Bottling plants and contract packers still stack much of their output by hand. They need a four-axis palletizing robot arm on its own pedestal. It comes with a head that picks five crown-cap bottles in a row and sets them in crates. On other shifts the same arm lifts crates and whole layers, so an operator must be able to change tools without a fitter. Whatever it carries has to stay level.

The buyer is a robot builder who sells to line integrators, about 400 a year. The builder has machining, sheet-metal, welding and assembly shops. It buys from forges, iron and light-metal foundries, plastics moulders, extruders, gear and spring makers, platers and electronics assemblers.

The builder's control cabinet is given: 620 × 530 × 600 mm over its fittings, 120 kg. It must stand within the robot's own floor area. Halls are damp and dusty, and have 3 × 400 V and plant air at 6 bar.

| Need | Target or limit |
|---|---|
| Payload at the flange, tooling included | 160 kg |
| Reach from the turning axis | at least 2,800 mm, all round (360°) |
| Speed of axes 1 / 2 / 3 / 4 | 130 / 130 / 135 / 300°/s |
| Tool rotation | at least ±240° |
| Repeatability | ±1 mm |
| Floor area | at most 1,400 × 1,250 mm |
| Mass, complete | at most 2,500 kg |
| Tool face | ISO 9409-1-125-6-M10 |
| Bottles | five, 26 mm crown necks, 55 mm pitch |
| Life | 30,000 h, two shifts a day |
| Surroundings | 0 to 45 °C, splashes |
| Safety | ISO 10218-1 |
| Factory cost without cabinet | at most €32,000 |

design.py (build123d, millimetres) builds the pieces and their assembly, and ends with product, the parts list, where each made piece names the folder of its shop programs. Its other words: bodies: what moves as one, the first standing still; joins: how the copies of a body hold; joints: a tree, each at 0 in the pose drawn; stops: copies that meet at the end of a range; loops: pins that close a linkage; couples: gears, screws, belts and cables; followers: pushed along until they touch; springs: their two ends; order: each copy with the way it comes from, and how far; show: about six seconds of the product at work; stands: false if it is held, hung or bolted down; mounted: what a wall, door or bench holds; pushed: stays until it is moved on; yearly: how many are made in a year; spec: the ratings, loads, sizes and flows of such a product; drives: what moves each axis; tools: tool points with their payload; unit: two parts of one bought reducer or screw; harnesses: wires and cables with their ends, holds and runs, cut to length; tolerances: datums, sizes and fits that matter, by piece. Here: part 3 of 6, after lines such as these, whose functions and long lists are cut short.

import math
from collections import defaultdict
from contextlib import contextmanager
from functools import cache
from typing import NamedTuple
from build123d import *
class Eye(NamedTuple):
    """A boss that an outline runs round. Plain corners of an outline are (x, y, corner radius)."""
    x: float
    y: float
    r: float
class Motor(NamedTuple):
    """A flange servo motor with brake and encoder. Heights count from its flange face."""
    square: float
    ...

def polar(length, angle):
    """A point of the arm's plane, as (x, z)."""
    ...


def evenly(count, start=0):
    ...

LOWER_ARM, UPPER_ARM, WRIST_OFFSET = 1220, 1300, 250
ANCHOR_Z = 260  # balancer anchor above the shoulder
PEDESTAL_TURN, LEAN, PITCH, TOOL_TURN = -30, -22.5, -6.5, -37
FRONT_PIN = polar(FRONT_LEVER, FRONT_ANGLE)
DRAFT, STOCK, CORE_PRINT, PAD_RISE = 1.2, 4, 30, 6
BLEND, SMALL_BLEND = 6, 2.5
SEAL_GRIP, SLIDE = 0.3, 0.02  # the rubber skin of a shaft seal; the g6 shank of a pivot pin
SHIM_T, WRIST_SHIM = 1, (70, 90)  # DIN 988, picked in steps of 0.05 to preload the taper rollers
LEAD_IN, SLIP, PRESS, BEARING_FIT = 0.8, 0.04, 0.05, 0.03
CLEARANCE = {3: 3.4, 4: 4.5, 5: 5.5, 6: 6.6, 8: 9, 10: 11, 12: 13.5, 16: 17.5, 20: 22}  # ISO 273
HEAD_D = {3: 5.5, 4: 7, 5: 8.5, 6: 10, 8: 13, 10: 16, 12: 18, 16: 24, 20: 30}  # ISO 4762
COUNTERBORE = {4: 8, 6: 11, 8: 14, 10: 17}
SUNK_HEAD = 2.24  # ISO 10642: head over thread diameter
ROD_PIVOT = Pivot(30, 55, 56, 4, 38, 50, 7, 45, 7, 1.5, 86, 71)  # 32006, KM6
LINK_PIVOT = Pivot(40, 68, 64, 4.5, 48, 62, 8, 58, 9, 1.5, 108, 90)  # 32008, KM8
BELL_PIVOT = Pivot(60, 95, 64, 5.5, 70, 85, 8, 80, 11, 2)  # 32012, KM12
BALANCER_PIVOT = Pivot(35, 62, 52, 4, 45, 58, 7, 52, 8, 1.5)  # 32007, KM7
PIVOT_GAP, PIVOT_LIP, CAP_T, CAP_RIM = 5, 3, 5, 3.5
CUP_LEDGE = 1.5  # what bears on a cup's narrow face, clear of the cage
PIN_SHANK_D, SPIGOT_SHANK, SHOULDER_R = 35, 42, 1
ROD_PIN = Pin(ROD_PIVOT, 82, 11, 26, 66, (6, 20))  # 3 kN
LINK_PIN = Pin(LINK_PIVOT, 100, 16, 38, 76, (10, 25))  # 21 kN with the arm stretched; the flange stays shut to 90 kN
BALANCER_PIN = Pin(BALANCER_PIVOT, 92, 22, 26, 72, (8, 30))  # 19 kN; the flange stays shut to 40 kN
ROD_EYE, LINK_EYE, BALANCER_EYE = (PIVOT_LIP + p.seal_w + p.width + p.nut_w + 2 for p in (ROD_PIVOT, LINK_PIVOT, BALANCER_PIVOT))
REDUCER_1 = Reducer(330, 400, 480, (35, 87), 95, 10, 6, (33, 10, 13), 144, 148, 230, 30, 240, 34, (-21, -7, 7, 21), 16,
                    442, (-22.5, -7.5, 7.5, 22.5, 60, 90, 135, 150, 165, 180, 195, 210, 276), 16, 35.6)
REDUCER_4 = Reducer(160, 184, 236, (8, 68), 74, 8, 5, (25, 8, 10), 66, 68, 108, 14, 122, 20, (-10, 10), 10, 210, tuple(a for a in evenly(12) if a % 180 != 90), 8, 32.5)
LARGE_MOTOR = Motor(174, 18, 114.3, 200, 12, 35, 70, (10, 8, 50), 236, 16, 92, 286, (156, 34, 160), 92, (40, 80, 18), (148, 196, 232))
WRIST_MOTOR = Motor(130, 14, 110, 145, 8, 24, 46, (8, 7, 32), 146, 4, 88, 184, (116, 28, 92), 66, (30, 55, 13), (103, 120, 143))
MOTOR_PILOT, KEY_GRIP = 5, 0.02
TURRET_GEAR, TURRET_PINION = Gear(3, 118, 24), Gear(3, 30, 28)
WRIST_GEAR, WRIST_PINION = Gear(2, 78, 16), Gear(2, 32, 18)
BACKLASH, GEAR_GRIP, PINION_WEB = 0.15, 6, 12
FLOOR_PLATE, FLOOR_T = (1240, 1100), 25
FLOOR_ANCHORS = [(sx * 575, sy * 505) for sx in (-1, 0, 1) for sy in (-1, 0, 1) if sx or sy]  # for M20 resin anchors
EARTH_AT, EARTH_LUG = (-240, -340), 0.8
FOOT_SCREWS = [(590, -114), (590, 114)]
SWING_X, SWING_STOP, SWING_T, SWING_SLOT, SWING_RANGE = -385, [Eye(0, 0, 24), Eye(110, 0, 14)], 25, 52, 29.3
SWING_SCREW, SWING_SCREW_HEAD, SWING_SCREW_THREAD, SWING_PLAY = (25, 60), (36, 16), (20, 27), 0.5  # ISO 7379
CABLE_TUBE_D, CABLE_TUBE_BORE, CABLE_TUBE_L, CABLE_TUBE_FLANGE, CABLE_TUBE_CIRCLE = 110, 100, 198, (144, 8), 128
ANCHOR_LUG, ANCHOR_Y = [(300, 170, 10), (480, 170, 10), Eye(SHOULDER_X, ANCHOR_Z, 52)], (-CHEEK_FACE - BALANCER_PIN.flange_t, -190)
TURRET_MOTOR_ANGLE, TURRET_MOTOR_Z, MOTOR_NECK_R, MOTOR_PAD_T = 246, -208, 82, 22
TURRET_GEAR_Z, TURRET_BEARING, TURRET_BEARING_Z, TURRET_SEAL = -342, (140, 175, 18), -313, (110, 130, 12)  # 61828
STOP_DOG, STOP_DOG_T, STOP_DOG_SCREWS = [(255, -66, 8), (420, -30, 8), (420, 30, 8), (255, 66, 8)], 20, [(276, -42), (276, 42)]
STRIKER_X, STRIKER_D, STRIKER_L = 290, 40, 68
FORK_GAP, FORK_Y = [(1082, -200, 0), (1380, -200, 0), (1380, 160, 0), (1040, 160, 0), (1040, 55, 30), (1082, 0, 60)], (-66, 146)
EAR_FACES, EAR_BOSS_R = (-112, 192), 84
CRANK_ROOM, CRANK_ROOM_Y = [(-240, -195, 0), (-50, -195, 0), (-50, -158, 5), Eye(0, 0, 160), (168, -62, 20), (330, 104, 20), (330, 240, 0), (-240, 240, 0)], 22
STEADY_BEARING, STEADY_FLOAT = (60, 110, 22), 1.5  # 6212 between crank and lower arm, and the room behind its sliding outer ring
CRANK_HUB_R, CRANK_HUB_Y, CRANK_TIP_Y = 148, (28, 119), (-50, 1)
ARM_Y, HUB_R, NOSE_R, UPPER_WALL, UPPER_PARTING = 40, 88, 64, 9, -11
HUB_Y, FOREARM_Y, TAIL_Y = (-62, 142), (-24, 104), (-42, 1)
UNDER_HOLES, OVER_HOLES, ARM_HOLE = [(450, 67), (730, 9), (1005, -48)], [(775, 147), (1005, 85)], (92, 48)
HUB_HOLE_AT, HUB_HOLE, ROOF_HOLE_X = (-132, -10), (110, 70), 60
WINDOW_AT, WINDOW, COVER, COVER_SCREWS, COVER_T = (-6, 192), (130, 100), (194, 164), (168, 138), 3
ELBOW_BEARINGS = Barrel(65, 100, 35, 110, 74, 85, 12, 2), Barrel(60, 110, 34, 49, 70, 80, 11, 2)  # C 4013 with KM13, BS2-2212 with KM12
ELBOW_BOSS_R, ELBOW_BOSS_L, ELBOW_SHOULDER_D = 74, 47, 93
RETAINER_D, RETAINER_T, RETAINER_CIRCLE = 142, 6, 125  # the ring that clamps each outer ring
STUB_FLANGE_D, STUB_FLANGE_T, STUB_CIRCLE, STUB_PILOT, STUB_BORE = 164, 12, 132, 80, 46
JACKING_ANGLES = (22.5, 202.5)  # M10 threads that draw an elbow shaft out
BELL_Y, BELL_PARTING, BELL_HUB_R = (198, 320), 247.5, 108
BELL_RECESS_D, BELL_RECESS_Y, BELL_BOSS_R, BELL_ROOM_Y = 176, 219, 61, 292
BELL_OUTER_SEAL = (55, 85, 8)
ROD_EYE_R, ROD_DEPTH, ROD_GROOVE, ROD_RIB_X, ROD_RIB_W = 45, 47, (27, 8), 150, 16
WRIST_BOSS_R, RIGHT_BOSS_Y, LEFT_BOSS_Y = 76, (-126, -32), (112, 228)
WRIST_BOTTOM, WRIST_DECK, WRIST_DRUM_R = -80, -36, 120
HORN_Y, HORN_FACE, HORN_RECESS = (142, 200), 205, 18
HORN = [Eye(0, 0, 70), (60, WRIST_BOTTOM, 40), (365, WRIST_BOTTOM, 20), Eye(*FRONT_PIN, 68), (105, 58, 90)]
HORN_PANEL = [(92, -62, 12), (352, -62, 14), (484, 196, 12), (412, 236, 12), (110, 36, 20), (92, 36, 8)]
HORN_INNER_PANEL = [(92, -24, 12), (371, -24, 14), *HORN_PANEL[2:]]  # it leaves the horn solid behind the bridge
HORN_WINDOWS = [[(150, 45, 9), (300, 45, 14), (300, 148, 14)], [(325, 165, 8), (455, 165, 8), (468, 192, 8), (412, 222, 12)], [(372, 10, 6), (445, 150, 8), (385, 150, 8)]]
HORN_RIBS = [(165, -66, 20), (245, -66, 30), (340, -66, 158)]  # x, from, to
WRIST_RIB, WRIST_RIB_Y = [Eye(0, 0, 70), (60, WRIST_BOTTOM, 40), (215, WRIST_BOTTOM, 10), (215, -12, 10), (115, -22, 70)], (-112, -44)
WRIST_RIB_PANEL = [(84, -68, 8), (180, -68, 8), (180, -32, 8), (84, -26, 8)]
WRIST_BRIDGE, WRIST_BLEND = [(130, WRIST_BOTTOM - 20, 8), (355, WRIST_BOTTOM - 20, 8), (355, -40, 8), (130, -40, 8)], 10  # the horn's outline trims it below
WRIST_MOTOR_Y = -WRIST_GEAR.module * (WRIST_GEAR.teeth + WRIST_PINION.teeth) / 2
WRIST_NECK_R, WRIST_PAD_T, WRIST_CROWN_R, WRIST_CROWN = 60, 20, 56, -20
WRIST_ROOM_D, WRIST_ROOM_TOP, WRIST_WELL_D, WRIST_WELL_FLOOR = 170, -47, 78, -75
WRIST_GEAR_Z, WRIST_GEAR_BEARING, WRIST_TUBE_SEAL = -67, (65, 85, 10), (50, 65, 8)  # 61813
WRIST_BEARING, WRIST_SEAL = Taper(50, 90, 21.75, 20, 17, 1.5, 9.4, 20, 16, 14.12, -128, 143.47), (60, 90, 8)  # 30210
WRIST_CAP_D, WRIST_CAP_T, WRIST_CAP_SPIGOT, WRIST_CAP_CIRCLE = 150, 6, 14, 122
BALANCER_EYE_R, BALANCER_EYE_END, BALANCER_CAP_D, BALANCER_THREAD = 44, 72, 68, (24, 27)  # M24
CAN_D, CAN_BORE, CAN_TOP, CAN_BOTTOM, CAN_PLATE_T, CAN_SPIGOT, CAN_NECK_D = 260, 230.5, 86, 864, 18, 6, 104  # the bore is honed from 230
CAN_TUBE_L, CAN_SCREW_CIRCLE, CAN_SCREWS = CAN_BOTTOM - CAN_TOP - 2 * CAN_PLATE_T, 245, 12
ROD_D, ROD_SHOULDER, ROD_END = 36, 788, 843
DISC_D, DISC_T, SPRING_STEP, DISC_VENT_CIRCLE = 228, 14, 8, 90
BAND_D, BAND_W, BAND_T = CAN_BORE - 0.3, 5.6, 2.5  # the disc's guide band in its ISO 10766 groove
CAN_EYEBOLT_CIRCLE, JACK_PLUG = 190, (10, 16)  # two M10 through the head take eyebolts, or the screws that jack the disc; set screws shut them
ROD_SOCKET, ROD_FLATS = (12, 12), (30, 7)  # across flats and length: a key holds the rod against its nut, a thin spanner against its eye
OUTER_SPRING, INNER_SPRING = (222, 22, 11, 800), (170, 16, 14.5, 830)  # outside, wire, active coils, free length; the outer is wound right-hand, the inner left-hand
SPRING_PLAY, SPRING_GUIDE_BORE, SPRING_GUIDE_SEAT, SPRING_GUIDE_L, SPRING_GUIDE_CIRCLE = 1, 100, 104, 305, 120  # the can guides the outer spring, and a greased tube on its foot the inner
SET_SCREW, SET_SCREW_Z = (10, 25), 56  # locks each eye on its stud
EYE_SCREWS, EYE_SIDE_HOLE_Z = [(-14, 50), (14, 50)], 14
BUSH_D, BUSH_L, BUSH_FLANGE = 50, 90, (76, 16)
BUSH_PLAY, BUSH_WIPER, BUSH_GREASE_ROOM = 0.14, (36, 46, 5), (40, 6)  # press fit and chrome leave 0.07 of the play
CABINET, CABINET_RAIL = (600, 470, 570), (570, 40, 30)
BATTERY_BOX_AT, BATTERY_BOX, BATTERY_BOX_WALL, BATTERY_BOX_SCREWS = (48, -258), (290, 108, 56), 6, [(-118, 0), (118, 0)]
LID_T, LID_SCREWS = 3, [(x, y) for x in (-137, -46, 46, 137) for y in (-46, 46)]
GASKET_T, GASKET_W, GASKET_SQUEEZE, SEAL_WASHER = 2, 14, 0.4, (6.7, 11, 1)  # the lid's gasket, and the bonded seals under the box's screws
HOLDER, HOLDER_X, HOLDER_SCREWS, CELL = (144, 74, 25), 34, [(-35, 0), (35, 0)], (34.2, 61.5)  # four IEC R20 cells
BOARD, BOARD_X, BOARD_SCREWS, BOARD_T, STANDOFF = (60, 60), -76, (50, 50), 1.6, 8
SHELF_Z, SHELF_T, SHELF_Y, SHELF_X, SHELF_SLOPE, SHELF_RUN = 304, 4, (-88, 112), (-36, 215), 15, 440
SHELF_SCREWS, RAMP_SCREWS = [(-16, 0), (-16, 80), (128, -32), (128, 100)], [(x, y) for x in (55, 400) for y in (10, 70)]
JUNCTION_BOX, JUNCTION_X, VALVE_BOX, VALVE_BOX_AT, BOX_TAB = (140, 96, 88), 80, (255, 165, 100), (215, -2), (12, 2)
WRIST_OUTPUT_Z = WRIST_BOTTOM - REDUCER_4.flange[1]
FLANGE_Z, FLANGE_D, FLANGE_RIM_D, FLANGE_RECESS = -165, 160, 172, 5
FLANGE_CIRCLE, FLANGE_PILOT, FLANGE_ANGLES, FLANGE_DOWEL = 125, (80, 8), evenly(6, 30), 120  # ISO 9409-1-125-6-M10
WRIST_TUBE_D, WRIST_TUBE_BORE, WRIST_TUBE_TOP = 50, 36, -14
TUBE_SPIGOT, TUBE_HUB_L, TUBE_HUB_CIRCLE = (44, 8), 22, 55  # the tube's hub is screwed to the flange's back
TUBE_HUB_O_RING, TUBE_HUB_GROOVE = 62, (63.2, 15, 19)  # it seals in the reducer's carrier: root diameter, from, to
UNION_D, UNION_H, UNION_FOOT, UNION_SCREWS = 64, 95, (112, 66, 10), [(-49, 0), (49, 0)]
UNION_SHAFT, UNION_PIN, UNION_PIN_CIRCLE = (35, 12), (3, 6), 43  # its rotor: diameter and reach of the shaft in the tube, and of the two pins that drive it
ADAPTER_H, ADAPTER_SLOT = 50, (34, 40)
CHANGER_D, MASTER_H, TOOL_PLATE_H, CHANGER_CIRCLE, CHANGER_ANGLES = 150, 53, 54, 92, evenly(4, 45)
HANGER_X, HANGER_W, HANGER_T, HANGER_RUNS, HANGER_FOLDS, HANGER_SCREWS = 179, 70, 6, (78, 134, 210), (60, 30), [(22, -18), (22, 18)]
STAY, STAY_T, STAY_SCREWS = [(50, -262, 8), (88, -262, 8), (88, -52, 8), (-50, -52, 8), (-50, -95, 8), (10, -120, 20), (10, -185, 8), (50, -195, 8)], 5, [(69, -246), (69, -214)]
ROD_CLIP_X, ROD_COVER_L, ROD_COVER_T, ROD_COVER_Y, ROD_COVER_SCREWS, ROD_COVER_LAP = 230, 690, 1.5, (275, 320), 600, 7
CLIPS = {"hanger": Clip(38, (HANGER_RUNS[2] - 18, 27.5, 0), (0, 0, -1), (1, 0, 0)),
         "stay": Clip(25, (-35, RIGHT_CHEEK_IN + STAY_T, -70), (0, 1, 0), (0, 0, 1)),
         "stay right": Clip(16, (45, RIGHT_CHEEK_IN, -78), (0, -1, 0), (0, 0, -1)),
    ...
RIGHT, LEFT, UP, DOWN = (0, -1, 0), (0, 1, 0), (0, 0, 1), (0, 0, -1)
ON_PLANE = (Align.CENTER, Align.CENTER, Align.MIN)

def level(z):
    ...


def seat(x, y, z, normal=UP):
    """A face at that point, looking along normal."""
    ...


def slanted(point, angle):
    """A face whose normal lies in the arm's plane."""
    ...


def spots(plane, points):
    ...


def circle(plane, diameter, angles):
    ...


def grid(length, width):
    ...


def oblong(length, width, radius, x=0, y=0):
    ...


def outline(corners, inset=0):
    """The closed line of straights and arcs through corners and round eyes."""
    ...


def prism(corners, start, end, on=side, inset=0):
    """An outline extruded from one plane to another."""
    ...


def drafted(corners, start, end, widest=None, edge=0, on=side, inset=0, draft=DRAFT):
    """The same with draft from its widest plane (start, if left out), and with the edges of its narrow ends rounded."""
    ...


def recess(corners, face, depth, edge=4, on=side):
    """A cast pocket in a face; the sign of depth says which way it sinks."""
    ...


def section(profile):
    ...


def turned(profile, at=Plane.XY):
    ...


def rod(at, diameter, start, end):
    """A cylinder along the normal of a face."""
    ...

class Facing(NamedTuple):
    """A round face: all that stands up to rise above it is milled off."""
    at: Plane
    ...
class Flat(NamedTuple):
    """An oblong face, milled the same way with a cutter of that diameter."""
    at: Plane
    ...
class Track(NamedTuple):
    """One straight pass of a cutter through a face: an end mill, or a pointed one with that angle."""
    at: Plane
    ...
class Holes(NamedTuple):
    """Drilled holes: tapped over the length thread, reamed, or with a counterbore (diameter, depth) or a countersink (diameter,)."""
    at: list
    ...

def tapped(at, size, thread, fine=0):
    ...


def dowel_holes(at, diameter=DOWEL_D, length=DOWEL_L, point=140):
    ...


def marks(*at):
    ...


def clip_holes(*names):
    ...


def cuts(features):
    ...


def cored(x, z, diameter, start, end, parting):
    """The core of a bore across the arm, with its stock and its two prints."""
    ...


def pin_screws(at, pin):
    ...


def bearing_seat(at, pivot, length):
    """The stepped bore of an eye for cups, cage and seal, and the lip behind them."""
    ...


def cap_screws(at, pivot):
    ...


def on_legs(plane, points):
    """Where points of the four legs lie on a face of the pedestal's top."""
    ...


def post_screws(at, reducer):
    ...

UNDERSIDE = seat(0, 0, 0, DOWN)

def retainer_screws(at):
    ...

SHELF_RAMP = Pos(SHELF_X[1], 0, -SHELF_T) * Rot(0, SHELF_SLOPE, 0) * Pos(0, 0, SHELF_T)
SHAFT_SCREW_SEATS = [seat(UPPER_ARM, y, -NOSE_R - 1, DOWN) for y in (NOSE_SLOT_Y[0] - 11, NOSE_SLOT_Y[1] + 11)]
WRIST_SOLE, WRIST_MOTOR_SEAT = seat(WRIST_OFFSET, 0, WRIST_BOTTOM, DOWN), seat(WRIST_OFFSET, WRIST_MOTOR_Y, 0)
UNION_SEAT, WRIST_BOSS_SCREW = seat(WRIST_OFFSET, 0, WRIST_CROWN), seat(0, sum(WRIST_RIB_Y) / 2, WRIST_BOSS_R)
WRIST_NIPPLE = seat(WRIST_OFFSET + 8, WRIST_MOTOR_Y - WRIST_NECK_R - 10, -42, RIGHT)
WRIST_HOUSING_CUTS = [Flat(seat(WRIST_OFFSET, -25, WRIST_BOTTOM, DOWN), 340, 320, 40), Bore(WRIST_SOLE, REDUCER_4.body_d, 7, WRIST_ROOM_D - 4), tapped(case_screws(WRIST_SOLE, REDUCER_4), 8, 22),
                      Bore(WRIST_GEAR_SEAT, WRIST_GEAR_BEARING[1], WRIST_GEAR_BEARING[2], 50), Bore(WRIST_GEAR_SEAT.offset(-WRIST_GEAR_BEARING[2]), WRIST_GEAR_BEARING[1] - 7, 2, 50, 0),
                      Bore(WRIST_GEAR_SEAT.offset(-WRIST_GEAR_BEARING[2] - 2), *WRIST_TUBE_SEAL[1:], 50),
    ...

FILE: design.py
WRIST_HOUSING_JIG = [clip_holes("wrist", "union"), tapped(spots(UNION_SEAT, UNION_SCREWS), 6, 12), tapped([WRIST_BOSS_SCREW], 8, 14),
                     marks(slanted((WRIST_OFFSET + WRIST_DRUM_R, 0, WRIST_BOTTOM + 32), 0))]

def wrist_bridge():
    """The bridge from the drum to the horn, with a blend where it meets the horn's face."""
    face = HORN_Y[0] + 0.2
    with BuildPart() as bridge:
        add(prism(WRIST_BRIDGE, face, HORN_Y[0] + HORN_RECESS + 2, inset=-WRIST_BLEND - 2))
        add(prism(WRIST_BRIDGE, 20, face + 5))
        fillet(bridge.edges(Select.NEW), WRIST_BLEND)
        add(prism(HORN, 0, HORN_Y[1]), mode=Mode.INTERSECT)
    return bridge.part


@cache
def wrist_housing_body():
    middle, rib = sum(HORN_Y) / 2, sum(WRIST_RIB_Y) / 2
    with BuildPart() as housing:
        add(drafted(HORN, *HORN_Y, middle, 6))
        add([recess(HORN_INNER_PANEL, HORN_Y[0], HORN_RECESS), recess(HORN_PANEL, HORN_Y[1], -HORN_RECESS), recess(Eye(*FRONT_PIN, 52), HORN_Y[0], HORN_RECESS - 2, 3)], mode=Mode.SUBTRACT)
        add([drafted(oblong(16, end - start, 7, x, (start + end) / 2), middle, HORN_Y[1] - 3, edge=4) for x, start, end in HORN_RIBS])
        add([drafted(window, face, middle, draft=2 * DRAFT) for window in HORN_WINDOWS for face in HORN_Y], mode=Mode.SUBTRACT)
        add(drafted(Eye(0, 0, WRIST_BOSS_R), LEFT_BOSS_Y[0], LEFT_BOSS_Y[1] + STOCK, middle, 3))
        fillet(housing.edges(Select.NEW), BLEND)
        add(wrist_bridge())
        add(turned([(0, WRIST_BOTTOM - STOCK), (WRIST_DRUM_R, WRIST_BOTTOM - STOCK), (WRIST_DRUM_R, WRIST_DECK, 6), (WRIST_CROWN_R + 10, WRIST_DECK), (WRIST_CROWN_R, WRIST_CROWN + STOCK), (0, WRIST_CROWN + STOCK)], seat(WRIST_OFFSET, 0, 0)))
        add(rod(WRIST_MOTOR_SEAT, 2 * WRIST_NECK_R, WRIST_BOTTOM - STOCK, -5))
        fillet(housing.edges(Select.NEW), BLEND)
        add(prism(oblong(WRIST_MOTOR.square + 8, WRIST_MOTOR.square + 8, 14, WRIST_OFFSET, WRIST_MOTOR_Y), -WRIST_PAD_T, STOCK, level))
        add(rod(WRIST_NIPPLE, 34, -20, 0))
        fillet(housing.edges(Select.NEW), BLEND)
        add(drafted(WRIST_RIB, *WRIST_RIB_Y, rib, 6))
        add(recess(WRIST_RIB_PANEL, WRIST_RIB_Y[0], 24), mode=Mode.SUBTRACT)
        add(drafted(Eye(0, 0, WRIST_BOSS_R), RIGHT_BOSS_Y[0] - STOCK, RIGHT_BOSS_Y[1], rib, 3))
        fillet(housing.edges(Select.NEW), BLEND)
    return housing.part


@cache
def wrist_housing_room():
    axis = seat(WRIST_OFFSET, 0, 0)
    with BuildPart() as room:
        add([rod(axis, WRIST_ROOM_D, WRIST_BOTTOM - CORE_PRINT, WRIST_ROOM_TOP), rod(axis, WRIST_TUBE_SEAL[0] + 5, WRIST_BOTTOM, 10), rod(WRIST_MOTOR_SEAT, WRIST_WELL_D, WRIST_WELL_FLOOR, CORE_PRINT)])
        add(cored(0, 0, WRIST_BEARING.outer - 6, RIGHT_BOSS_Y[0], LEFT_BOSS_Y[1], ARM_Y))
    return room.part


def make_wrist_housing():
    with BuildPart() as housing:
        add(wrist_housing_body())
        add(wrist_housing_room(), mode=Mode.SUBTRACT)
        add(cuts(WRIST_HOUSING_CUTS + WRIST_HOUSING_JIG), mode=Mode.SUBTRACT)
    return housing.part


# ================================================================ turned pieces
def on_lathe(profile, *features):
    """A piece turned to a profile, then drilled."""
    with BuildPart() as piece:
        revolve(section(profile), Axis.Z)
        if features:
            add(cuts(features), mode=Mode.SUBTRACT)
    return piece.part


def ring_profile(bore, outer, width, edge=0.5):
    return [(bore / 2, 0, edge), (outer / 2, 0, edge), (outer / 2, width, edge), (bore / 2, width, edge)]


def stud(diameter, pitch, shoulder, tip):
    """A threaded end from its shoulder to its tip, with a relief groove."""
    root, relief = diameter / 2 - 0.7 * pitch, shoulder + math.copysign(2 * pitch, tip - shoulder)
    return [(root, shoulder), (root, relief), (diameter / 2, relief), (diameter / 2, tip, 0.7 * pitch)]


def bearing_start(pivot):
    return PIVOT_GAP + PIVOT_LIP + pivot.seal_w + 1


def journal(pivot, start):
    """Seal land, bearing seat and locknut thread."""
    r, end = (pivot.bore + BEARING_FIT) / 2, start + pivot.width - 1
    return [(pivot.collar / 2, start, 1), (r, start, -SHOULDER_R), (r, end), (pivot.bore / 2, end), (pivot.bore / 2, start + pivot.width + pivot.nut_w + 1.5, 1.2)]


def nut_thread(pivot, start):
    return pivot.bore, pivot.pitch, start + pivot.width - 1, journal(pivot, start)[-1][1]


def pin_profile(pin):
    end, root, tail = journal(pin.pivot, bearing_start(pin.pivot)), -pin.flange_t, -pin.flange_t - pin.shank
    return [(0, tail), ((PIN_SHANK_D - SLIDE) / 2, tail, 1), ((PIN_SHANK_D - SLIDE) / 2, root), (pin.flange_d / 2, root, 0.5), (pin.flange_d / 2, 0, 1),
            (pin.pivot.collar / 2, 0, -3 * SHOULDER_R), *end, (0, end[-1][1])]


def pin_holes(pin):
    """The holes of the flange, and the thread by which a bolt draws the pin into its bore."""
    size = pin.screw[0]
    return Holes(pin_screws(level(0), pin), CLEARANCE[size], pin.flange_t + 1, sink=(COUNTERBORE[size], size + 0.5)), tapped([seat(0, 0, -pin.flange_t - pin.shank, DOWN)], 12, 18)


def make_rod_pin():
    return on_lathe(pin_profile(ROD_PIN), *pin_holes(ROD_PIN))


def make_link_pin():
    return on_lathe(pin_profile(LINK_PIN), *pin_holes(LINK_PIN))


def make_balancer_pin():
    return on_lathe(pin_profile(BALANCER_PIN), *pin_holes(BALANCER_PIN))


SPIGOT_STEP, SPIGOT_D = CRANK_HUB_Y[0] - CRANK_ROOM_Y + 2 * STOCK, STEADY_BEARING[0] + BEARING_FIT / 2
SPIGOT_PROFILE = [(0, -SPIGOT_SHANK), ((PIN_SHANK_D + PRESS) / 2, -SPIGOT_SHANK, 1), ((PIN_SHANK_D + PRESS) / 2, 0),
                  (STEADY_BEARING[0] / 2 + 5, 0), (STEADY_BEARING[0] / 2 + 5, SPIGOT_STEP, 0.5), (SPIGOT_D / 2, SPIGOT_STEP),
                  (SPIGOT_D / 2, SPIGOT_STEP + STEADY_BEARING[2], 1), (0, SPIGOT_STEP + STEADY_BEARING[2])]


def make_crank_spigot():
    return on_lathe(SPIGOT_PROFILE)


def cap_profile(diameter, thickness, bore, spigot, nose=0):
    """A cap whose spigot bears on a bearing's outer ring; a thin nose reaches past the cage to a cup that stands back."""
    inner, ledge = bore / 2 - CAP_RIM, bore / 2 - CUP_LEDGE
    end = [(ledge, -spigot), (ledge, -spigot - nose), (bore / 2, -spigot - nose, 0.3)] if nose else [(bore / 2, -spigot, 0.6)]
    return [(0, 2), (inner, 2), (inner, -spigot), *end, (bore / 2, 0), (diameter / 2, 0), (diameter / 2, thickness, 1), (0, thickness)]


def sunk_holes(at, size, depth):
    return Holes(at, CLEARANCE[size], depth + 1, sink=(SUNK_HEAD * size,))


def pivot_cap(pivot):
    return cap_profile(pivot.cap_d, CAP_T, pivot.outer - 2 * SLIP, pivot.nut_w + 1, pivot.stand_back), sunk_holes(cap_screws(level(CAP_T), pivot), 4, CAP_T)


BALANCER_CAP = (cap_profile(BALANCER_CAP_D, CAP_T, BALANCER_PIVOT.outer + PRESS, BALANCER_PIVOT.nut_w + 1, BALANCER_PIVOT.stand_back), Holes(circle(level(CAP_T), 40, (90, 270)), 4, 1))
PIN_CAP = ([(0, 0), (ROD_PIVOT.cap_d / 2, 0, 0.5), (ROD_PIVOT.cap_d / 2, CAP_T, 1), (0, CAP_T)], pivot_cap(ROD_PIVOT)[1])
WRIST_CAP = (cap_profile(WRIST_CAP_D, WRIST_CAP_T, WRIST_BEARING.outer - 2 * SLIP, WRIST_CAP_SPIGOT), sunk_holes(circle(level(WRIST_CAP_T), WRIST_CAP_CIRCLE, evenly(6)), 6, WRIST_CAP_T))


def make_rod_cap():
    return on_lathe(*pivot_cap(ROD_PIVOT))


def make_pin_cap():
    return on_lathe(*PIN_CAP)


def make_link_cap():
    return on_lathe(*pivot_cap(LINK_PIVOT))


def make_balancer_cap():
    return on_lathe(*BALANCER_CAP)


def make_wrist_cap():
    return on_lathe(*WRIST_CAP)


WRIST_JOURNAL = WRIST_BEARING.bore + BEARING_FIT  # the shimmed cups slide in H7
STUB_NECK = EAR_FACES[0] - FORK_Y[0]
STUB_SHOULDER = EAR_FACES[0] - HUB_Y[0] - RETAINER_T
STUB_REACH, STUB_HEAD, STUB_TIP = EAR_FACES[0] - ANCHOR_Y[0], STUB_FLANGE_T + 10, BELL_Y[1] - EAR_FACES[1]
BELL_BEARING_START = BELL_RECESS_Y - EAR_FACES[1] + PIVOT_LIP + BELL_PIVOT.seal_w + 1
CAN_BEARING_START = STUB_REACH + bearing_start(BALANCER_PIVOT)


def root_thread(size):
    return size.bore, size.pitch, STUB_SHOULDER - size.width + 1, STUB_SHOULDER - size.width - size.nut_w - 1.5


def stub_root(size, bore=0):
    """An elbow shaft from its inner end to its flange: locknut thread, h6 bearing seat, shoulder and pilot."""
    r, pilot, end = size.bore / 2, (STUB_PILOT - SLIP) / 2, root_thread(size)[3]
    return [(bore / 2, end, 2) if bore else (0, end), (r, end, 1.2), (r, STUB_SHOULDER), (size.collar / 2, STUB_SHOULDER, 0.5), (size.collar / 2, STUB_NECK - 2),
            (pilot, STUB_NECK - 2, 1.5), (pilot, 0), (STUB_FLANGE_D / 2, 0)]


def jacking_threads(flange):
    return Holes(circle(level(flange), STUB_CIRCLE, JACKING_ANGLES), 10, flange + 7, flange + 3)


RIGHT_STUB = ([*stub_root(ELBOW_BEARINGS[0]), (STUB_FLANGE_D / 2, STUB_HEAD, 4), (54, STUB_HEAD), (33, 2 * STUB_HEAD), (33, STUB_REACH, 1),
               (BALANCER_PIVOT.collar / 2, STUB_REACH, -3 * SHOULDER_R), *journal(BALANCER_PIVOT, CAN_BEARING_START), (0, nut_thread(BALANCER_PIVOT, CAN_BEARING_START)[3])],
              Holes(circle(level(STUB_HEAD), STUB_CIRCLE, evenly(8)), CLEARANCE[10], STUB_HEAD + 1, sink=(18, STUB_HEAD - STUB_FLANGE_T)), jacking_threads(STUB_HEAD))
LEFT_STUB = ([*stub_root(ELBOW_BEARINGS[1], STUB_BORE), (STUB_FLANGE_D / 2, STUB_FLANGE_T, 1), (BELL_PIVOT.collar / 2, STUB_FLANGE_T, -3 * SHOULDER_R), *journal(BELL_PIVOT, BELL_BEARING_START),
              (BELL_OUTER_SEAL[0] / 2, nut_thread(BELL_PIVOT, BELL_BEARING_START)[3]), (BELL_OUTER_SEAL[0] / 2, STUB_TIP, 1), (STUB_BORE / 2, STUB_TIP, 2)],
             Holes(circle(level(STUB_FLANGE_T), STUB_CIRCLE, evenly(8)), CLEARANCE[10], STUB_FLANGE_T + 1), jacking_threads(STUB_FLANGE_T))
ELBOW_RETAINER = ring_profile(ELBOW_SHOULDER_D, RETAINER_D, RETAINER_T), sunk_holes(retainer_screws(level(RETAINER_T)), 6, RETAINER_T)


def make_elbow_retainer():
    return on_lathe(*ELBOW_RETAINER)


def make_right_elbow_shaft():
    return on_lathe(*RIGHT_STUB)


def make_left_elbow_shaft():
    return on_lathe(*LEFT_STUB)


SHAFT_SHOULDERS = (RIGHT_BOSS_Y[0] + WRIST_CAP_SPIGOT + WRIST_BEARING.width + SHIM_T, LEFT_BOSS_Y[1] - WRIST_CAP_SPIGOT - WRIST_BEARING.width - SHIM_T)
SHAFT_ENDS = (SHAFT_SHOULDERS[0] - 22, SHAFT_SHOULDERS[1] + 22)
WRIST_SHAFT = ([(0, SHAFT_ENDS[0]), (WRIST_JOURNAL / 2, SHAFT_ENDS[0], 1), (WRIST_JOURNAL / 2, SHAFT_SHOULDERS[0]), ((WRIST_SEAL[0] - SLIP) / 2, SHAFT_SHOULDERS[0], 1),
                ((WRIST_SEAL[0] - SLIP) / 2, SHAFT_SHOULDERS[1], 1), (WRIST_JOURNAL / 2, SHAFT_SHOULDERS[1]), (WRIST_JOURNAL / 2, SHAFT_ENDS[1], 1), (0, SHAFT_ENDS[1])],
               tapped([seat(0, WRIST_SEAL[0] / 2, at.origin.Y, LEFT) for at in SHAFT_SCREW_SEATS], 8, 17))


def make_wrist_shaft():
    return on_lathe(*WRIST_SHAFT)


CABLE_TUBE = ([(CABLE_TUBE_BORE / 2, -CABLE_TUBE_FLANGE[1], 3), (CABLE_TUBE_FLANGE[0] / 2, -CABLE_TUBE_FLANGE[1], 0.5), (CABLE_TUBE_FLANGE[0] / 2, 0), ((CABLE_TUBE_D - SLIP) / 2, 0),
               ((CABLE_TUBE_D - SLIP) / 2, CABLE_TUBE_L, 1.5), (CABLE_TUBE_BORE / 2, CABLE_TUBE_L, 2)],
              Holes(circle(seat(0, 0, -CABLE_TUBE_FLANGE[1], DOWN), CABLE_TUBE_CIRCLE, evenly(4)), CLEARANCE[6], CABLE_TUBE_FLANGE[1] + 1))
WRIST_TUBE_L, TUBE_HUB_R = WRIST_TUBE_TOP - WRIST_OUTPUT_Z, REDUCER_4.centre_d / 2 - 0.1
WRIST_TUBE = ([(WRIST_TUBE_BORE / 2, -TUBE_SPIGOT[1], -2.5), ((TUBE_SPIGOT[0] - SLIDE) / 2, -TUBE_SPIGOT[1], 0.5), ((TUBE_SPIGOT[0] - SLIDE) / 2, 0), (TUBE_HUB_R, 0, 0.5),
               (TUBE_HUB_R, TUBE_HUB_GROOVE[1]), *((TUBE_HUB_GROOVE[0] / 2, z) for z in TUBE_HUB_GROOVE[1:]), (TUBE_HUB_R, TUBE_HUB_GROOVE[2]), (TUBE_HUB_R, TUBE_HUB_L, 1),
               (WRIST_TUBE_D / 2, TUBE_HUB_L), (WRIST_TUBE_D / 2, WRIST_TUBE_L, 1.2), (WRIST_TUBE_BORE / 2, WRIST_TUBE_L, LEAD_IN)],
              tapped(circle(UNDERSIDE, TUBE_HUB_CIRCLE, evenly(4, 45)), 4, 9), Holes(circle(level(WRIST_TUBE_L), UNION_PIN_CIRCLE, (0, 180)), UNION_PIN[0] + 0.1, UNION_PIN[1] + 1))


def make_turret_cable_tube():
    return on_lathe(*CABLE_TUBE)


def make_wrist_cable_tube():
    return on_lathe(*WRIST_TUBE)


SPACER_R, SPACER_L = BELL_PIVOT.outer / 2 - 0.1, BELL_Y[1] - EAR_FACES[1] - BELL_BEARING_START - BELL_PIVOT.width
BELL_SPACER = [(BELL_OUTER_SEAL[1] / 2, 0), (SPACER_R - CUP_LEDGE, 0), (SPACER_R - CUP_LEDGE, -BELL_PIVOT.stand_back), (SPACER_R, -BELL_PIVOT.stand_back, 0.3),
               (SPACER_R, SPACER_L, 0.5), (BELL_OUTER_SEAL[1] / 2, SPACER_L, 0.5)]


def make_bell_crank_spacer():
    return on_lathe(BELL_SPACER)


FLANGE_T = WRIST_OUTPUT_Z - FLANGE_Z
TOOL_FLANGE = ([(TUBE_SPIGOT[0] / 2, FLANGE_PILOT[1]), (FLANGE_PILOT[0] / 2, FLANGE_PILOT[1]), (FLANGE_PILOT[0] / 2, 0, LEAD_IN), (FLANGE_D / 2, 0, 1), (FLANGE_D / 2, 8), (FLANGE_RIM_D / 2, 8, 1),
                (FLANGE_RIM_D / 2, FLANGE_T + FLANGE_RECESS, 0.5), (REDUCER_4.carrier_d / 2, FLANGE_T + FLANGE_RECESS, LEAD_IN), (REDUCER_4.carrier_d / 2, FLANGE_T), (TUBE_SPIGOT[0] / 2, FLANGE_T, LEAD_IN)],
               Holes(circle(seat(0, 0, FLANGE_PILOT[1], DOWN), TUBE_HUB_CIRCLE, evenly(4, 45)), CLEARANCE[4], FLANGE_T - FLANGE_PILOT[1] + 1, sink=(COUNTERBORE[4], 4.5)),
               Holes(circle(UNDERSIDE, FLANGE_CIRCLE, FLANGE_ANGLES), 10, FLANGE_T + 7, FLANGE_T + 3), Holes(post_screws(UNDERSIDE, REDUCER_4), CLEARANCE[10], FLANGE_T + 1, sink=(COUNTERBORE[10], 11)),
               dowel_holes(circle(UNDERSIDE, FLANGE_CIRCLE, (FLANGE_DOWEL,))), dowel_holes(circle(level(FLANGE_T), REDUCER_4.post_circle, (0,))), marks(slanted((FLANGE_RIM_D / 2, 0, 14), 0)))


def make_tool_flange():
    return on_lathe(*TOOL_FLANGE)


# ---------------------------------------------------------------- gears
# The gear maker grinds their flanks to grade 6 after hardening
def tip_radius(gear):
    return gear.module * (gear.teeth / 2 + 1)


def tooth_gaps(gear):
    """The gaps of a 20 degree involute wheel, with a tooth on the x axis."""
    pitch = gear.module * gear.teeth / 2
    base, root, beyond = pitch * math.cos(math.radians(20)), pitch - 1.25 * gear.module, tip_radius(gear) + 0.5

    def involute(radius):
        pressure = math.acos(min(base / radius, 1))
        return math.tan(pressure) - pressure

    def flank(radius, way):
        half = (math.pi * gear.module / 2 + BACKLASH) / (2 * pitch) + involute(radius) - involute(pitch)
        return polar(radius, 180 / gear.teeth + way * math.degrees(half))

    start = max(base, root)
    with BuildSketch() as gap:
        with BuildLine():
            for way in (1, -1):
                ThreePointArc(flank(start, way), flank(pitch, way), flank(beyond, way))
                if start > root:
                    Line(flank(root, way), flank(start, way))
            Line(flank(root, 1), flank(root, -1))
            Line(flank(beyond, 1), flank(beyond, -1))
        make_face()
    return [gap.face().rotate(Axis.Z, angle) for angle in evenly(gear.teeth)]


def hobbed(gear, start, profile, *features):
    with BuildPart() as wheel:
        revolve(section(profile), Axis.Z)
        extrude([Pos(0, 0, start) * gap for gap in tooth_gaps(gear)], gear.width, dir=UP, mode=Mode.SUBTRACT)
        add(cuts(features), mode=Mode.SUBTRACT)
    return wheel.part


def hub_radius(motor):
    return 0.8 * motor.shaft_d


class Keyway(NamedTuple):
    """The DIN 6885 keyway of a hub on a motor's shaft; it runs out in a cross hole, where the slotting tool drops its chip."""
    motor: Motor

    @property
    def reach(self):
        return self.motor.shaft_d / 2 + 3.3

    @property
    def end(self):
        return self.motor.key[0] / 2 + 2 - self.motor.shaft

    @property
    def run_out(self):
        return Holes([slanted((hub_radius(self.motor), 0, self.end), 0)], self.motor.key[0] + 2, self.motor.shaft_d / 2)

    def solids(self):
        return [prism(oblong(self.reach, self.motor.key[0], 0, self.reach / 2), self.end, 0, level), *self.run_out.solids()]


def gear_screws(at, reducer):
    return circle(at, reducer.sun_d + 40, evenly(6))


def centre_gear(gear, reducer):
    """Blank and holes of a gear that is screwed to a hollow reducer's input."""
    blank = [(reducer.sun_d / 2 + 4, 0, LEAD_IN), (tip_radius(gear), 0), (tip_radius(gear), gear.width), (reducer.sun_d / 2 + 4, gear.width)]
    return blank, Holes(gear_screws(level(gear.width), reducer), CLEARANCE[6], gear.width + 1, sink=(12, gear.width - GEAR_GRIP))


def pinion_blank(gear, motor, end):
    hub, bore, mouth, size = hub_radius(motor), motor.shaft_d / 2, -MOTOR_PILOT - 2, motor.key[0]
    return [(HEAD_D[size] / 2 + 1, end), (tip_radius(gear), end, 0.5), (tip_radius(gear), end + gear.width, 0.5), (hub, end + gear.width), (hub, mouth, 1), (bore, mouth, LEAD_IN), (bore, -motor.shaft),
            (CLEARANCE[size] / 2, -motor.shaft), (CLEARANCE[size] / 2, -motor.shaft - PINION_WEB), (HEAD_D[size] / 2 + 1, -motor.shaft - PINION_WEB)]


TURRET_PINION_END, WRIST_PINION_END = TURRET_GEAR_Z - 2 - TURRET_MOTOR_Z, WRIST_GEAR_Z - 1


def make_turret_gear():
    return hobbed(TURRET_GEAR, 0, *centre_gear(TURRET_GEAR, REDUCER_1))


def make_wrist_gear():
    return hobbed(WRIST_GEAR, 0, *centre_gear(WRIST_GEAR, REDUCER_4))


def make_turret_pinion():
    return hobbed(TURRET_PINION, TURRET_PINION_END, pinion_blank(TURRET_PINION, LARGE_MOTOR, TURRET_PINION_END), Keyway(LARGE_MOTOR))


def make_wrist_pinion():
    return hobbed(WRIST_PINION, WRIST_PINION_END, pinion_blank(WRIST_PINION, WRIST_MOTOR, WRIST_PINION_END), Keyway(WRIST_MOTOR))


# ---------------------------------------------------------------- balancer
CAN_EYE = oblong(2 * BALANCER_EYE_R, BALANCER_EYE_R + BALANCER_EYE_END + STOCK, 8, 0, (BALANCER_EYE_END + STOCK - BALANCER_EYE_R) / 2)
ROD_END_EYE = [Eye(0, 0, BALANCER_EYE_R), (BALANCER_EYE_R, BALANCER_EYE_END + STOCK, 8), (-BALANCER_EYE_R, BALANCER_EYE_END + STOCK, 8)]
EYE_FACE = seat(0, -BALANCER_EYE / 2, 0, RIGHT)
BALANCER_EYE_CUTS = [Facing(seat(0, -BALANCER_EYE / 2, 14, RIGHT), 160), *bearing_seat(EYE_FACE, BALANCER_PIVOT, BALANCER_EYE),
                     Flat(level(BALANCER_EYE_END), 270, 100, 80), Holes([level(BALANCER_EYE_END)], BALANCER_THREAD[0], BALANCER_THREAD[1] + 7, BALANCER_THREAD[1] + 2, fine=2)]
EYE_LOCK = Holes([seat(-BALANCER_EYE_R, 0, SET_SCREW_Z, (-1, 0, 0))], SET_SCREW[0], BALANCER_EYE_R - 2, BALANCER_EYE_R - 7)
CAN_EYE_HOLES = [tapped(spots(EYE_FACE, EYE_SCREWS), 6, 14), tapped([slanted((-BALANCER_EYE_R, 0, EYE_SIDE_HOLE_Z), 180)], 6, 8)]


@cache
def balancer_eye_body(square):
    return drafted(CAN_EYE if square else ROD_END_EYE, -BALANCER_EYE / 2 - STOCK, BALANCER_EYE / 2, 0, 3)


def balancer_eye_room():
    return cored(0, 0, BALANCER_PIVOT.seal_d, -BALANCER_EYE / 2, BALANCER_EYE / 2, 0)


def balancer_eye(square):
    with BuildPart() as eye:
        add(balancer_eye_body(square))
        add(balancer_eye_room(), mode=Mode.SUBTRACT)
        add(cuts([*BALANCER_EYE_CUTS, EYE_LOCK, *(CAN_EYE_HOLES if square else [])]), mode=Mode.SUBTRACT)
    return eye.part


def make_can_eye():
    return balancer_eye(True)


def make_rod_eye():
    return balancer_eye(False)


STUD_TIP, STUD_R, CAN_SPIGOT_R = BALANCER_EYE_END - BALANCER_THREAD[1], BALANCER_THREAD[0] / 2, CAN_BORE / 2 - 0.1
EYE_STUD, NUT_STUD = (BALANCER_THREAD[0], 2, BALANCER_EYE_END, STUD_TIP), (BALANCER_THREAD[0], 3, ROD_END - 31, ROD_END)
CAN_HEAD = [(0, STUD_TIP), *stud(*EYE_STUD)[::-1], (CAN_NECK_D / 2, BALANCER_EYE_END, 1), (CAN_NECK_D / 2, CAN_TOP), (CAN_D / 2, CAN_TOP, 3),
            (CAN_D / 2, CAN_TOP + CAN_PLATE_T), (CAN_SPIGOT_R, CAN_TOP + CAN_PLATE_T), (CAN_SPIGOT_R, CAN_TOP + CAN_PLATE_T + CAN_SPIGOT, 1), (0, CAN_TOP + CAN_PLATE_T + CAN_SPIGOT)]
CAN_EYEBOLTS = Holes(circle(seat(0, 0, CAN_TOP, DOWN), CAN_EYEBOLT_CIRCLE, (0, 180)), JACK_PLUG[0], CAN_PLATE_T + CAN_SPIGOT + 7, CAN_PLATE_T + CAN_SPIGOT + 3)
CAN_TUBE = ([(CAN_BORE / 2, 0), (CAN_D / 2, 0), (CAN_D / 2, CAN_TUBE_L), (CAN_BORE / 2, CAN_TUBE_L)], tapped(circle(level(CAN_TUBE_L), CAN_SCREW_CIRCLE, evenly(CAN_SCREWS, 15)), 8, 20))
OUTER_SEAT_R, INNER_SEAT_R = (spring[0] / 2 - spring[1] - SPRING_PLAY for spring in (OUTER_SPRING, INNER_SPRING))


def spring_seats(start, inner=INNER_SEAT_R):
    """Two steps that centre the nested springs, or the outer spring and the guide of the inner."""
    return [(OUTER_SEAT_R, start), (OUTER_SEAT_R, start + SPRING_STEP, 1), (inner, start + SPRING_STEP), (inner, start + 2 * SPRING_STEP, 1)]


FOOT_FACE = seat(0, 0, -CAN_PLATE_T, DOWN)
CAN_FOOT = ([(BUSH_D / 2, -CAN_PLATE_T, LEAD_IN), (CAN_D / 2, -CAN_PLATE_T, 1), (CAN_D / 2, 0, 1.5), (CAN_SPIGOT_R, 0), (CAN_SPIGOT_R, CAN_SPIGOT, 1),
             *spring_seats(CAN_SPIGOT, SPRING_GUIDE_SEAT / 2 - 0.1), (BUSH_D / 2, CAN_SPIGOT + 2 * SPRING_STEP)],
            Holes(circle(FOOT_FACE, CAN_SCREW_CIRCLE, evenly(CAN_SCREWS, 15)), CLEARANCE[8], CAN_PLATE_T + 1),
            Holes(circle(FOOT_FACE, SPRING_GUIDE_CIRCLE, evenly(4, 45)), CLEARANCE[6], CAN_PLATE_T + CAN_SPIGOT + SPRING_STEP + 1))
SPRING_GUIDE = ([(SPRING_GUIDE_BORE / 2, SPRING_STEP + 1), (SPRING_GUIDE_SEAT / 2, SPRING_STEP + 1), (SPRING_GUIDE_SEAT / 2, 0, LEAD_IN), (INNER_SEAT_R, 0, 1), (INNER_SEAT_R, SPRING_GUIDE_L - 30),
                 (INNER_SEAT_R - 8, SPRING_GUIDE_L), (SPRING_GUIDE_BORE / 2, SPRING_GUIDE_L, 2)], tapped(circle(UNDERSIDE, SPRING_GUIDE_CIRCLE, evenly(4, 45)), 6, 21))
BAND_ROOT, BAND_FROM, BAND_TO = BAND_D / 2 - BAND_T, (DISC_T - BAND_W) / 2, (DISC_T + BAND_W) / 2
SPRING_DISC = ([(STUD_R + 0.1, 0), (DISC_D / 2, 0, 1), (DISC_D / 2, BAND_FROM), (BAND_ROOT, BAND_FROM), (BAND_ROOT, BAND_TO), (DISC_D / 2, BAND_TO), (DISC_D / 2, DISC_T, 1),
                *spring_seats(DISC_T), (STUD_R + 0.1, DISC_T + 2 * SPRING_STEP, LEAD_IN)], Holes(circle(UNDERSIDE, DISC_VENT_CIRCLE, evenly(4)), 20, DISC_T + 2 * SPRING_STEP + 1))
BALANCER_ROD = [(0, STUD_TIP), *stud(*EYE_STUD)[::-1], (ROD_D / 2, BALANCER_EYE_END, 1), (ROD_D / 2, ROD_SHOULDER, 1), (STUD_R, ROD_SHOULDER), (STUD_R, ROD_END, 1.5), (0, ROD_END)]
ROD_SOCKET_PILOT = Holes([level(ROD_END)], ROD_SOCKET[0] + 0.2, ROD_SOCKET[1] + 4, point=118)
ROD_FLAT_CUTS = [Track(seat(0, way[1] * ROD_D / 2, BALANCER_EYE_END + ROD_FLATS[1] - 5, way), (-ROD_D / 2, 0), (ROD_D / 2, 0), 10, (ROD_D - ROD_FLATS[0]) / 2) for way in (RIGHT, LEFT)]
WIPER_FLOOR, BUSH_NIPPLE = BUSH_WIPER[2] - BUSH_FLANGE[1], slanted((-BUSH_FLANGE[0] / 2, 0, -BUSH_FLANGE[1] / 2), 180)

GUIDE_BUSH = ([(BUSH_WIPER[1] / 2, -BUSH_FLANGE[1], 0.5), (BUSH_FLANGE[0] / 2, -BUSH_FLANGE[1], 1), (BUSH_FLANGE[0] / 2, 0), ((BUSH_D + PRESS) / 2, 0), ((BUSH_D + PRESS) / 2, BUSH_L, 1),
               ((ROD_D + BUSH_PLAY) / 2, BUSH_L, LEAD_IN), ((ROD_D + BUSH_PLAY) / 2, WIPER_FLOOR + BUSH_GREASE_ROOM[1], LEAD_IN), (BUSH_GREASE_ROOM[0] / 2, WIPER_FLOOR + BUSH_GREASE_ROOM[1]),
               (BUSH_GREASE_ROOM[0] / 2, WIPER_FLOOR), (BUSH_WIPER[1] / 2, WIPER_FLOOR)], tapped([BUSH_NIPPLE], 10, 7, 1), Holes([BUSH_NIPPLE], 3, (BUSH_FLANGE[0] - ROD_D) / 2))


def make_can_head():
    return on_lathe(CAN_HEAD, CAN_EYEBOLTS)


def make_can_tube():
    return on_lathe(*CAN_TUBE)


def make_can_foot():
    return on_lathe(*CAN_FOOT)


def make_spring_disc():
    return on_lathe(*SPRING_DISC)


def make_spring_guide():
    return on_lathe(*SPRING_GUIDE)


def make_balancer_rod():
    with BuildPart() as bar:
        add(socket_part(BALANCER_ROD, *ROD_SOCKET))
        add(cuts([ROD_SOCKET_PILOT, *ROD_FLAT_CUTS]), mode=Mode.SUBTRACT)
    return bar.part


def make_guide_bush():
    return on_lathe(*GUIDE_BUSH)


ELBOW = polar(LOWER_ARM, 90 - LEAN)
BALANCER_SPAN = math.hypot(ELBOW[0], ELBOW[1] - ANCHOR_Z)
OUTER_SPRING_L = CAN_BOTTOM - CAN_PLATE_T - CAN_SPIGOT - (BALANCER_SPAN - ROD_SHOULDER - 2 * SPRING_STEP)
INNER_SPRING_L = OUTER_SPRING_L - 2 * SPRING_STEP


def tube(bore, outer, length, start=0):
    with BuildPart() as piece:
        with BuildSketch(level(start)):
            Circle(outer / 2)
            Circle(bore / 2, mode=Mode.SUBTRACT)
        extrude(amount=length)
    return piece.part


def make_guide_band():
    return tube(2 * BAND_ROOT, BAND_D, BAND_W - 0.1, BAND_FROM)


def make_outer_spring():
    return tube(OUTER_SPRING[0] - 2 * OUTER_SPRING[1], OUTER_SPRING[0], OUTER_SPRING_L)


def make_inner_spring():
    return tube(INNER_SPRING[0] - 2 * INNER_SPRING[1], INNER_SPRING[0], INNER_SPRING_L)


# ================================================================ sheet and plate
class Blank(NamedTuple):
    """A flat piece: outline, thickness and cut-outs."""
    edge: list
    thickness: float
    openings: list


def round_holes(points, diameter):
    return [Eye(x, y, diameter / 2) for x, y in points]


def laser_cut(blank, *features):
    with BuildPart() as plate:
        extrude(Face(outline(blank.edge), [outline(opening) for opening in blank.openings]), blank.thickness, dir=UP)
        if features:
            add(cuts(features), mode=Mode.SUBTRACT)
    return plate.part


CABINET_SCREWS = grid(CABINET[0] - 2 * CABINET_RAIL[1], CABINET_RAIL[0] - 24)
FLOOR_BLANK = Blank(oblong(*FLOOR_PLATE, 40), FLOOR_T, [oblong(CABINET[0] - 180, CABINET[1] + 280, 40)])
FLOOR_HOLES = [Holes(on_legs(level(FLOOR_T), FOOT_SCREWS), 20, FLOOR_T + 10, FLOOR_T + 5), Holes(spots(level(FLOOR_T), CABINET_SCREWS), 10, FLOOR_T + 7, FLOOR_T + 3),
               Holes(spots(level(FLOOR_T), FLOOR_ANCHORS), 24, FLOOR_T + 1), tapped(spots(level(FLOOR_T), [EARTH_AT]), 6, 14)]
COVER_BLANK = Blank(oblong(*COVER, 10), COVER_T, round_holes(grid(*COVER_SCREWS), CLEARANCE[6]))
LID_BLANK = Blank(oblong(BATTERY_BOX[0], BATTERY_BOX[1], 10), LID_T, round_holes(LID_SCREWS, CLEARANCE[4]))
GASKET_BLANK = Blank(LID_BLANK.edge, GASKET_T, [*LID_BLANK.openings, oblong(BATTERY_BOX[0] - 2 * GASKET_W, BATTERY_BOX[1] - 2 * GASKET_W, 4)])
DOG_BLANK = Blank(STOP_DOG, STOP_DOG_T, round_holes([(STRIKER_X, 0)], STRIKER_D + 0.2))
DOG_HOLES = [Holes(spots(level(STOP_DOG_T), STOP_DOG_SCREWS), CLEARANCE[16], STOP_DOG_T + 1)]
SWING_BLANK, SWING_HOLE = Blank(SWING_STOP, SWING_T, []), Holes([level(SWING_T)], SWING_SCREW[0], SWING_T + 2, reamed=True)


def make_floor_plate():
    return laser_cut(FLOOR_BLANK, *FLOOR_HOLES)


def make_arm_cover():
    return laser_cut(COVER_BLANK)


def make_battery_lid():
    return laser_cut(LID_BLANK)


def make_battery_gasket():
    return laser_cut(GASKET_BLANK)


def make_stop_dog():
    return laser_cut(DOG_BLANK, *DOG_HOLES)


def make_stop_striker():
    with BuildPart() as striker:
        Cylinder(STRIKER_D / 2, STRIKER_L, align=ON_PLANE)
    return striker.part


def make_swing_stop():
    return laser_cut(SWING_BLANK, SWING_HOLE)


def tab_screws(box, x=0, y=0):
    """Two screws in each tab, or one if the box is narrow."""
    return list(dict.fromkeys((x + u, y + v) for u, v in grid(box[0] + BOX_TAB[0], max(box[1] - 50, 0))))


class Strip(NamedTuple):
    """A strip that is folded across at a radius of its thickness. Each flat run has its own frame and cut-outs."""
    across: tuple
    thickness: float
    runs: list  # from, to
    folds: tuple
    openings: list

    def fold_line(self, k):
        return self.runs[k][1], 0, 2 * self.thickness if self.folds[k] > 0 else -self.thickness

    def frame(self, k):
        if k == 0:
            return Location()
        centre = self.fold_line(k - 1)
        return self.frame(k - 1) * Location(centre, (0, -self.folds[k - 1], 0)) * Pos(0, 0, -centre[2])


def folded(strip, *features):
    width, middle = strip.across[1] - strip.across[0], sum(strip.across) / 2
    with BuildPart() as sheet:
        for k, ((start, end), openings) in enumerate(zip(strip.runs, strip.openings)):
            run = laser_cut(Blank(oblong(end - start, width, 0, (start + end) / 2, middle), strip.thickness, openings))
            add(strip.frame(k) * run)
            if k < len(strip.folds):
                add(strip.frame(k) * Solid.revolve(run.faces().sort_by(Axis.X)[-1], abs(strip.folds[k]), Axis(strip.fold_line(k), RIGHT if strip.folds[k] > 0 else LEFT)))
        if features:
            add(cuts(features), mode=Mode.SUBTRACT)
    return sheet.part


LOOP_HOLE = (CLIPS["loop start"].foot[0] + 20, -76)
SHELF_STRIP = Strip(SHELF_Y, SHELF_T, [SHELF_X, (0, SHELF_RUN)], (-SHELF_SLOPE,),
                    [[*round_holes(SHELF_SCREWS, CLEARANCE[8]), oblong(*ARM_HOLE, 12, ROOF_HOLE_X, ARM_Y), Eye(*LOOP_HOLE, 8.5)], round_holes(RAMP_SCREWS, CLEARANCE[8])])
SHELF_HOLES = Holes(spots(level(SHELF_T), tab_screws(JUNCTION_BOX, JUNCTION_X, ARM_Y)) + spots(Plane(SHELF_RAMP).offset(SHELF_T), tab_screws(VALVE_BOX, *VALVE_BOX_AT)), 4, SHELF_T + 4, SHELF_T + 2)
HANGER_STRIP = Strip((-HANGER_W / 2, HANGER_W / 2), HANGER_T, [(0, run) for run in HANGER_RUNS], HANGER_FOLDS, [round_holes(HANGER_SCREWS, CLEARANCE[8]), [], []])
HANGER_HOLE = Holes([Plane(HANGER_STRIP.frame(2) * CLIPS["hanger"].seat.location)], 6, HANGER_T + 5, HANGER_T + 3)
ROD_COVER_FLANGE = ROD_COVER_Y[1] - ROD_COVER_Y[0]
ROD_COVER_STRIP = Strip((-ROD_COVER_L / 2, ROD_COVER_L / 2), ROD_COVER_T, [(0, run) for run in (ROD_COVER_FLANGE, ROD_DEPTH - 2 * ROD_COVER_T, ROD_COVER_FLANGE)], (90, 90),
                        [round_holes([(x, end * ROD_COVER_SCREWS / 2) for x in row for end in (-1, 1)], CLEARANCE[5]) for row in ([ROD_COVER_LAP], [], [ROD_COVER_FLANGE - ROD_COVER_LAP])])
STAY_BLANK = Blank(STAY, STAY_T, round_holes(STAY_SCREWS, CLEARANCE[8]))
STAY_CLIPS = ("stay", "stay right", "stay left")
STAY_HOLES = Holes(spots(level(STAY_T), [CLIPS[name].foot[::2] for name in STAY_CLIPS]), 6, STAY_T + 5, STAY_T + 3)


def make_valve_shelf():
    return folded(SHELF_STRIP, SHELF_HOLES)


def make_cable_hanger():
    return folded(HANGER_STRIP, HANGER_HOLE)


def make_rod_cable_cover():
    return folded(ROD_COVER_STRIP)


def make_cable_stay():
    return laser_cut(STAY_BLANK, STAY_HOLES)


# ---------------------------------------------------------------- battery box
BOX_FLOOR = level(BATTERY_BOX_WALL + 4)
BOARD_POSTS = [(BOARD_X + x, y) for x, y in grid(*BOARD_SCREWS)]
HOLDER_POSTS = [(HOLDER_X + x, y) for x, y in HOLDER_SCREWS]
BOX_GLAND = seat(0.5 - BATTERY_BOX[0] / 2, -18, BATTERY_BOX[2] - 16, (-1, 0, 0))
BATTERY_BOX_CUTS = [Flat(UNDERSIDE, BATTERY_BOX[0] + 170, BATTERY_BOX[1] + 10, 80), Flat(level(BATTERY_BOX[2]), BATTERY_BOX[0] + 170, BATTERY_BOX[1] + 10, 80),
                    tapped(spots(level(BATTERY_BOX[2]), LID_SCREWS), 4, 12), Holes(spots(BOX_FLOOR, BATTERY_BOX_SCREWS), CLEARANCE[6], 11, sink=(SEAL_WASHER[1] + 1, SEAL_WASHER[2])),
                    Facing(BOX_GLAND, 24), Holes([BOX_GLAND], 12, 16, 11, fine=1.5)]
BATTERY_BOX_JIG = [Holes(spots(BOX_FLOOR, BOARD_POSTS + HOLDER_POSTS), 3, 13, 11)]


@cache
def battery_box_body():
    length, width, height = BATTERY_BOX
    with BuildPart() as box:
        add(drafted(oblong(length + 2, width + 2, 11), -STOCK, height + STOCK, on=level))
        add(drafted(oblong(length - 2 * BATTERY_BOX_WALL, width - 2 * BATTERY_BOX_WALL, 8), height + STOCK + 1, BOX_FLOOR.origin.Z, edge=3, on=level), mode=Mode.SUBTRACT)
        add([drafted(Eye(x, y, 7.5), BATTERY_BOX_WALL, height + STOCK, on=level) for x, y in LID_SCREWS])
    return box.part


def make_battery_box():
    with BuildPart() as box:
        add(battery_box_body())
        add(cuts(BATTERY_BOX_CUTS + BATTERY_BOX_JIG), mode=Mode.SUBTRACT)
    return box.part


def make_battery_board():
    with BuildPart() as board:
        with BuildSketch():
            Rectangle(*BOARD)
            with GridLocations(*BOARD_SCREWS, 2, 2):
                Circle(1.6, mode=Mode.SUBTRACT)
        extrude(amount=BOARD_T)
    return board.part


# ================================================================ bottle gripper
ADAPTER_SOLE = seat(0, 0, -ADAPTER_H, DOWN)
MASTER_DOWELS, POST_DOWELS = (FLANGE_DOWEL, FLANGE_DOWEL + 180), (0, 180)  # seen from below
ADAPTER = ([(WRIST_TUBE_D / 2, -ADAPTER_H), (FLANGE_D / 2, -ADAPTER_H, 4), (FLANGE_D / 2, 0, 1), ((FLANGE_PILOT[0] - SLIP) / 2, 0), ((FLANGE_PILOT[0] - SLIP) / 2, FLANGE_PILOT[1] - 1, LEAD_IN), (WRIST_TUBE_D / 2, FLANGE_PILOT[1] - 1)],
           Holes(circle(ADAPTER_SOLE, FLANGE_CIRCLE, FLANGE_ANGLES), CLEARANCE[10], ADAPTER_H + 1, sink=(18, 13)), tapped(circle(ADAPTER_SOLE, CHANGER_CIRCLE, CHANGER_ANGLES), 10, 22),
           Flat(seat(-FLANGE_D / 3, 0, ADAPTER_SLOT[1] - ADAPTER_H, DOWN), 2 * FLANGE_D / 3, ADAPTER_SLOT[0], rise=ADAPTER_SLOT[1]),
           dowel_holes(circle(level(0), FLANGE_CIRCLE, (-FLANGE_DOWEL,))), dowel_holes(circle(ADAPTER_SOLE, FLANGE_CIRCLE, MASTER_DOWELS)))
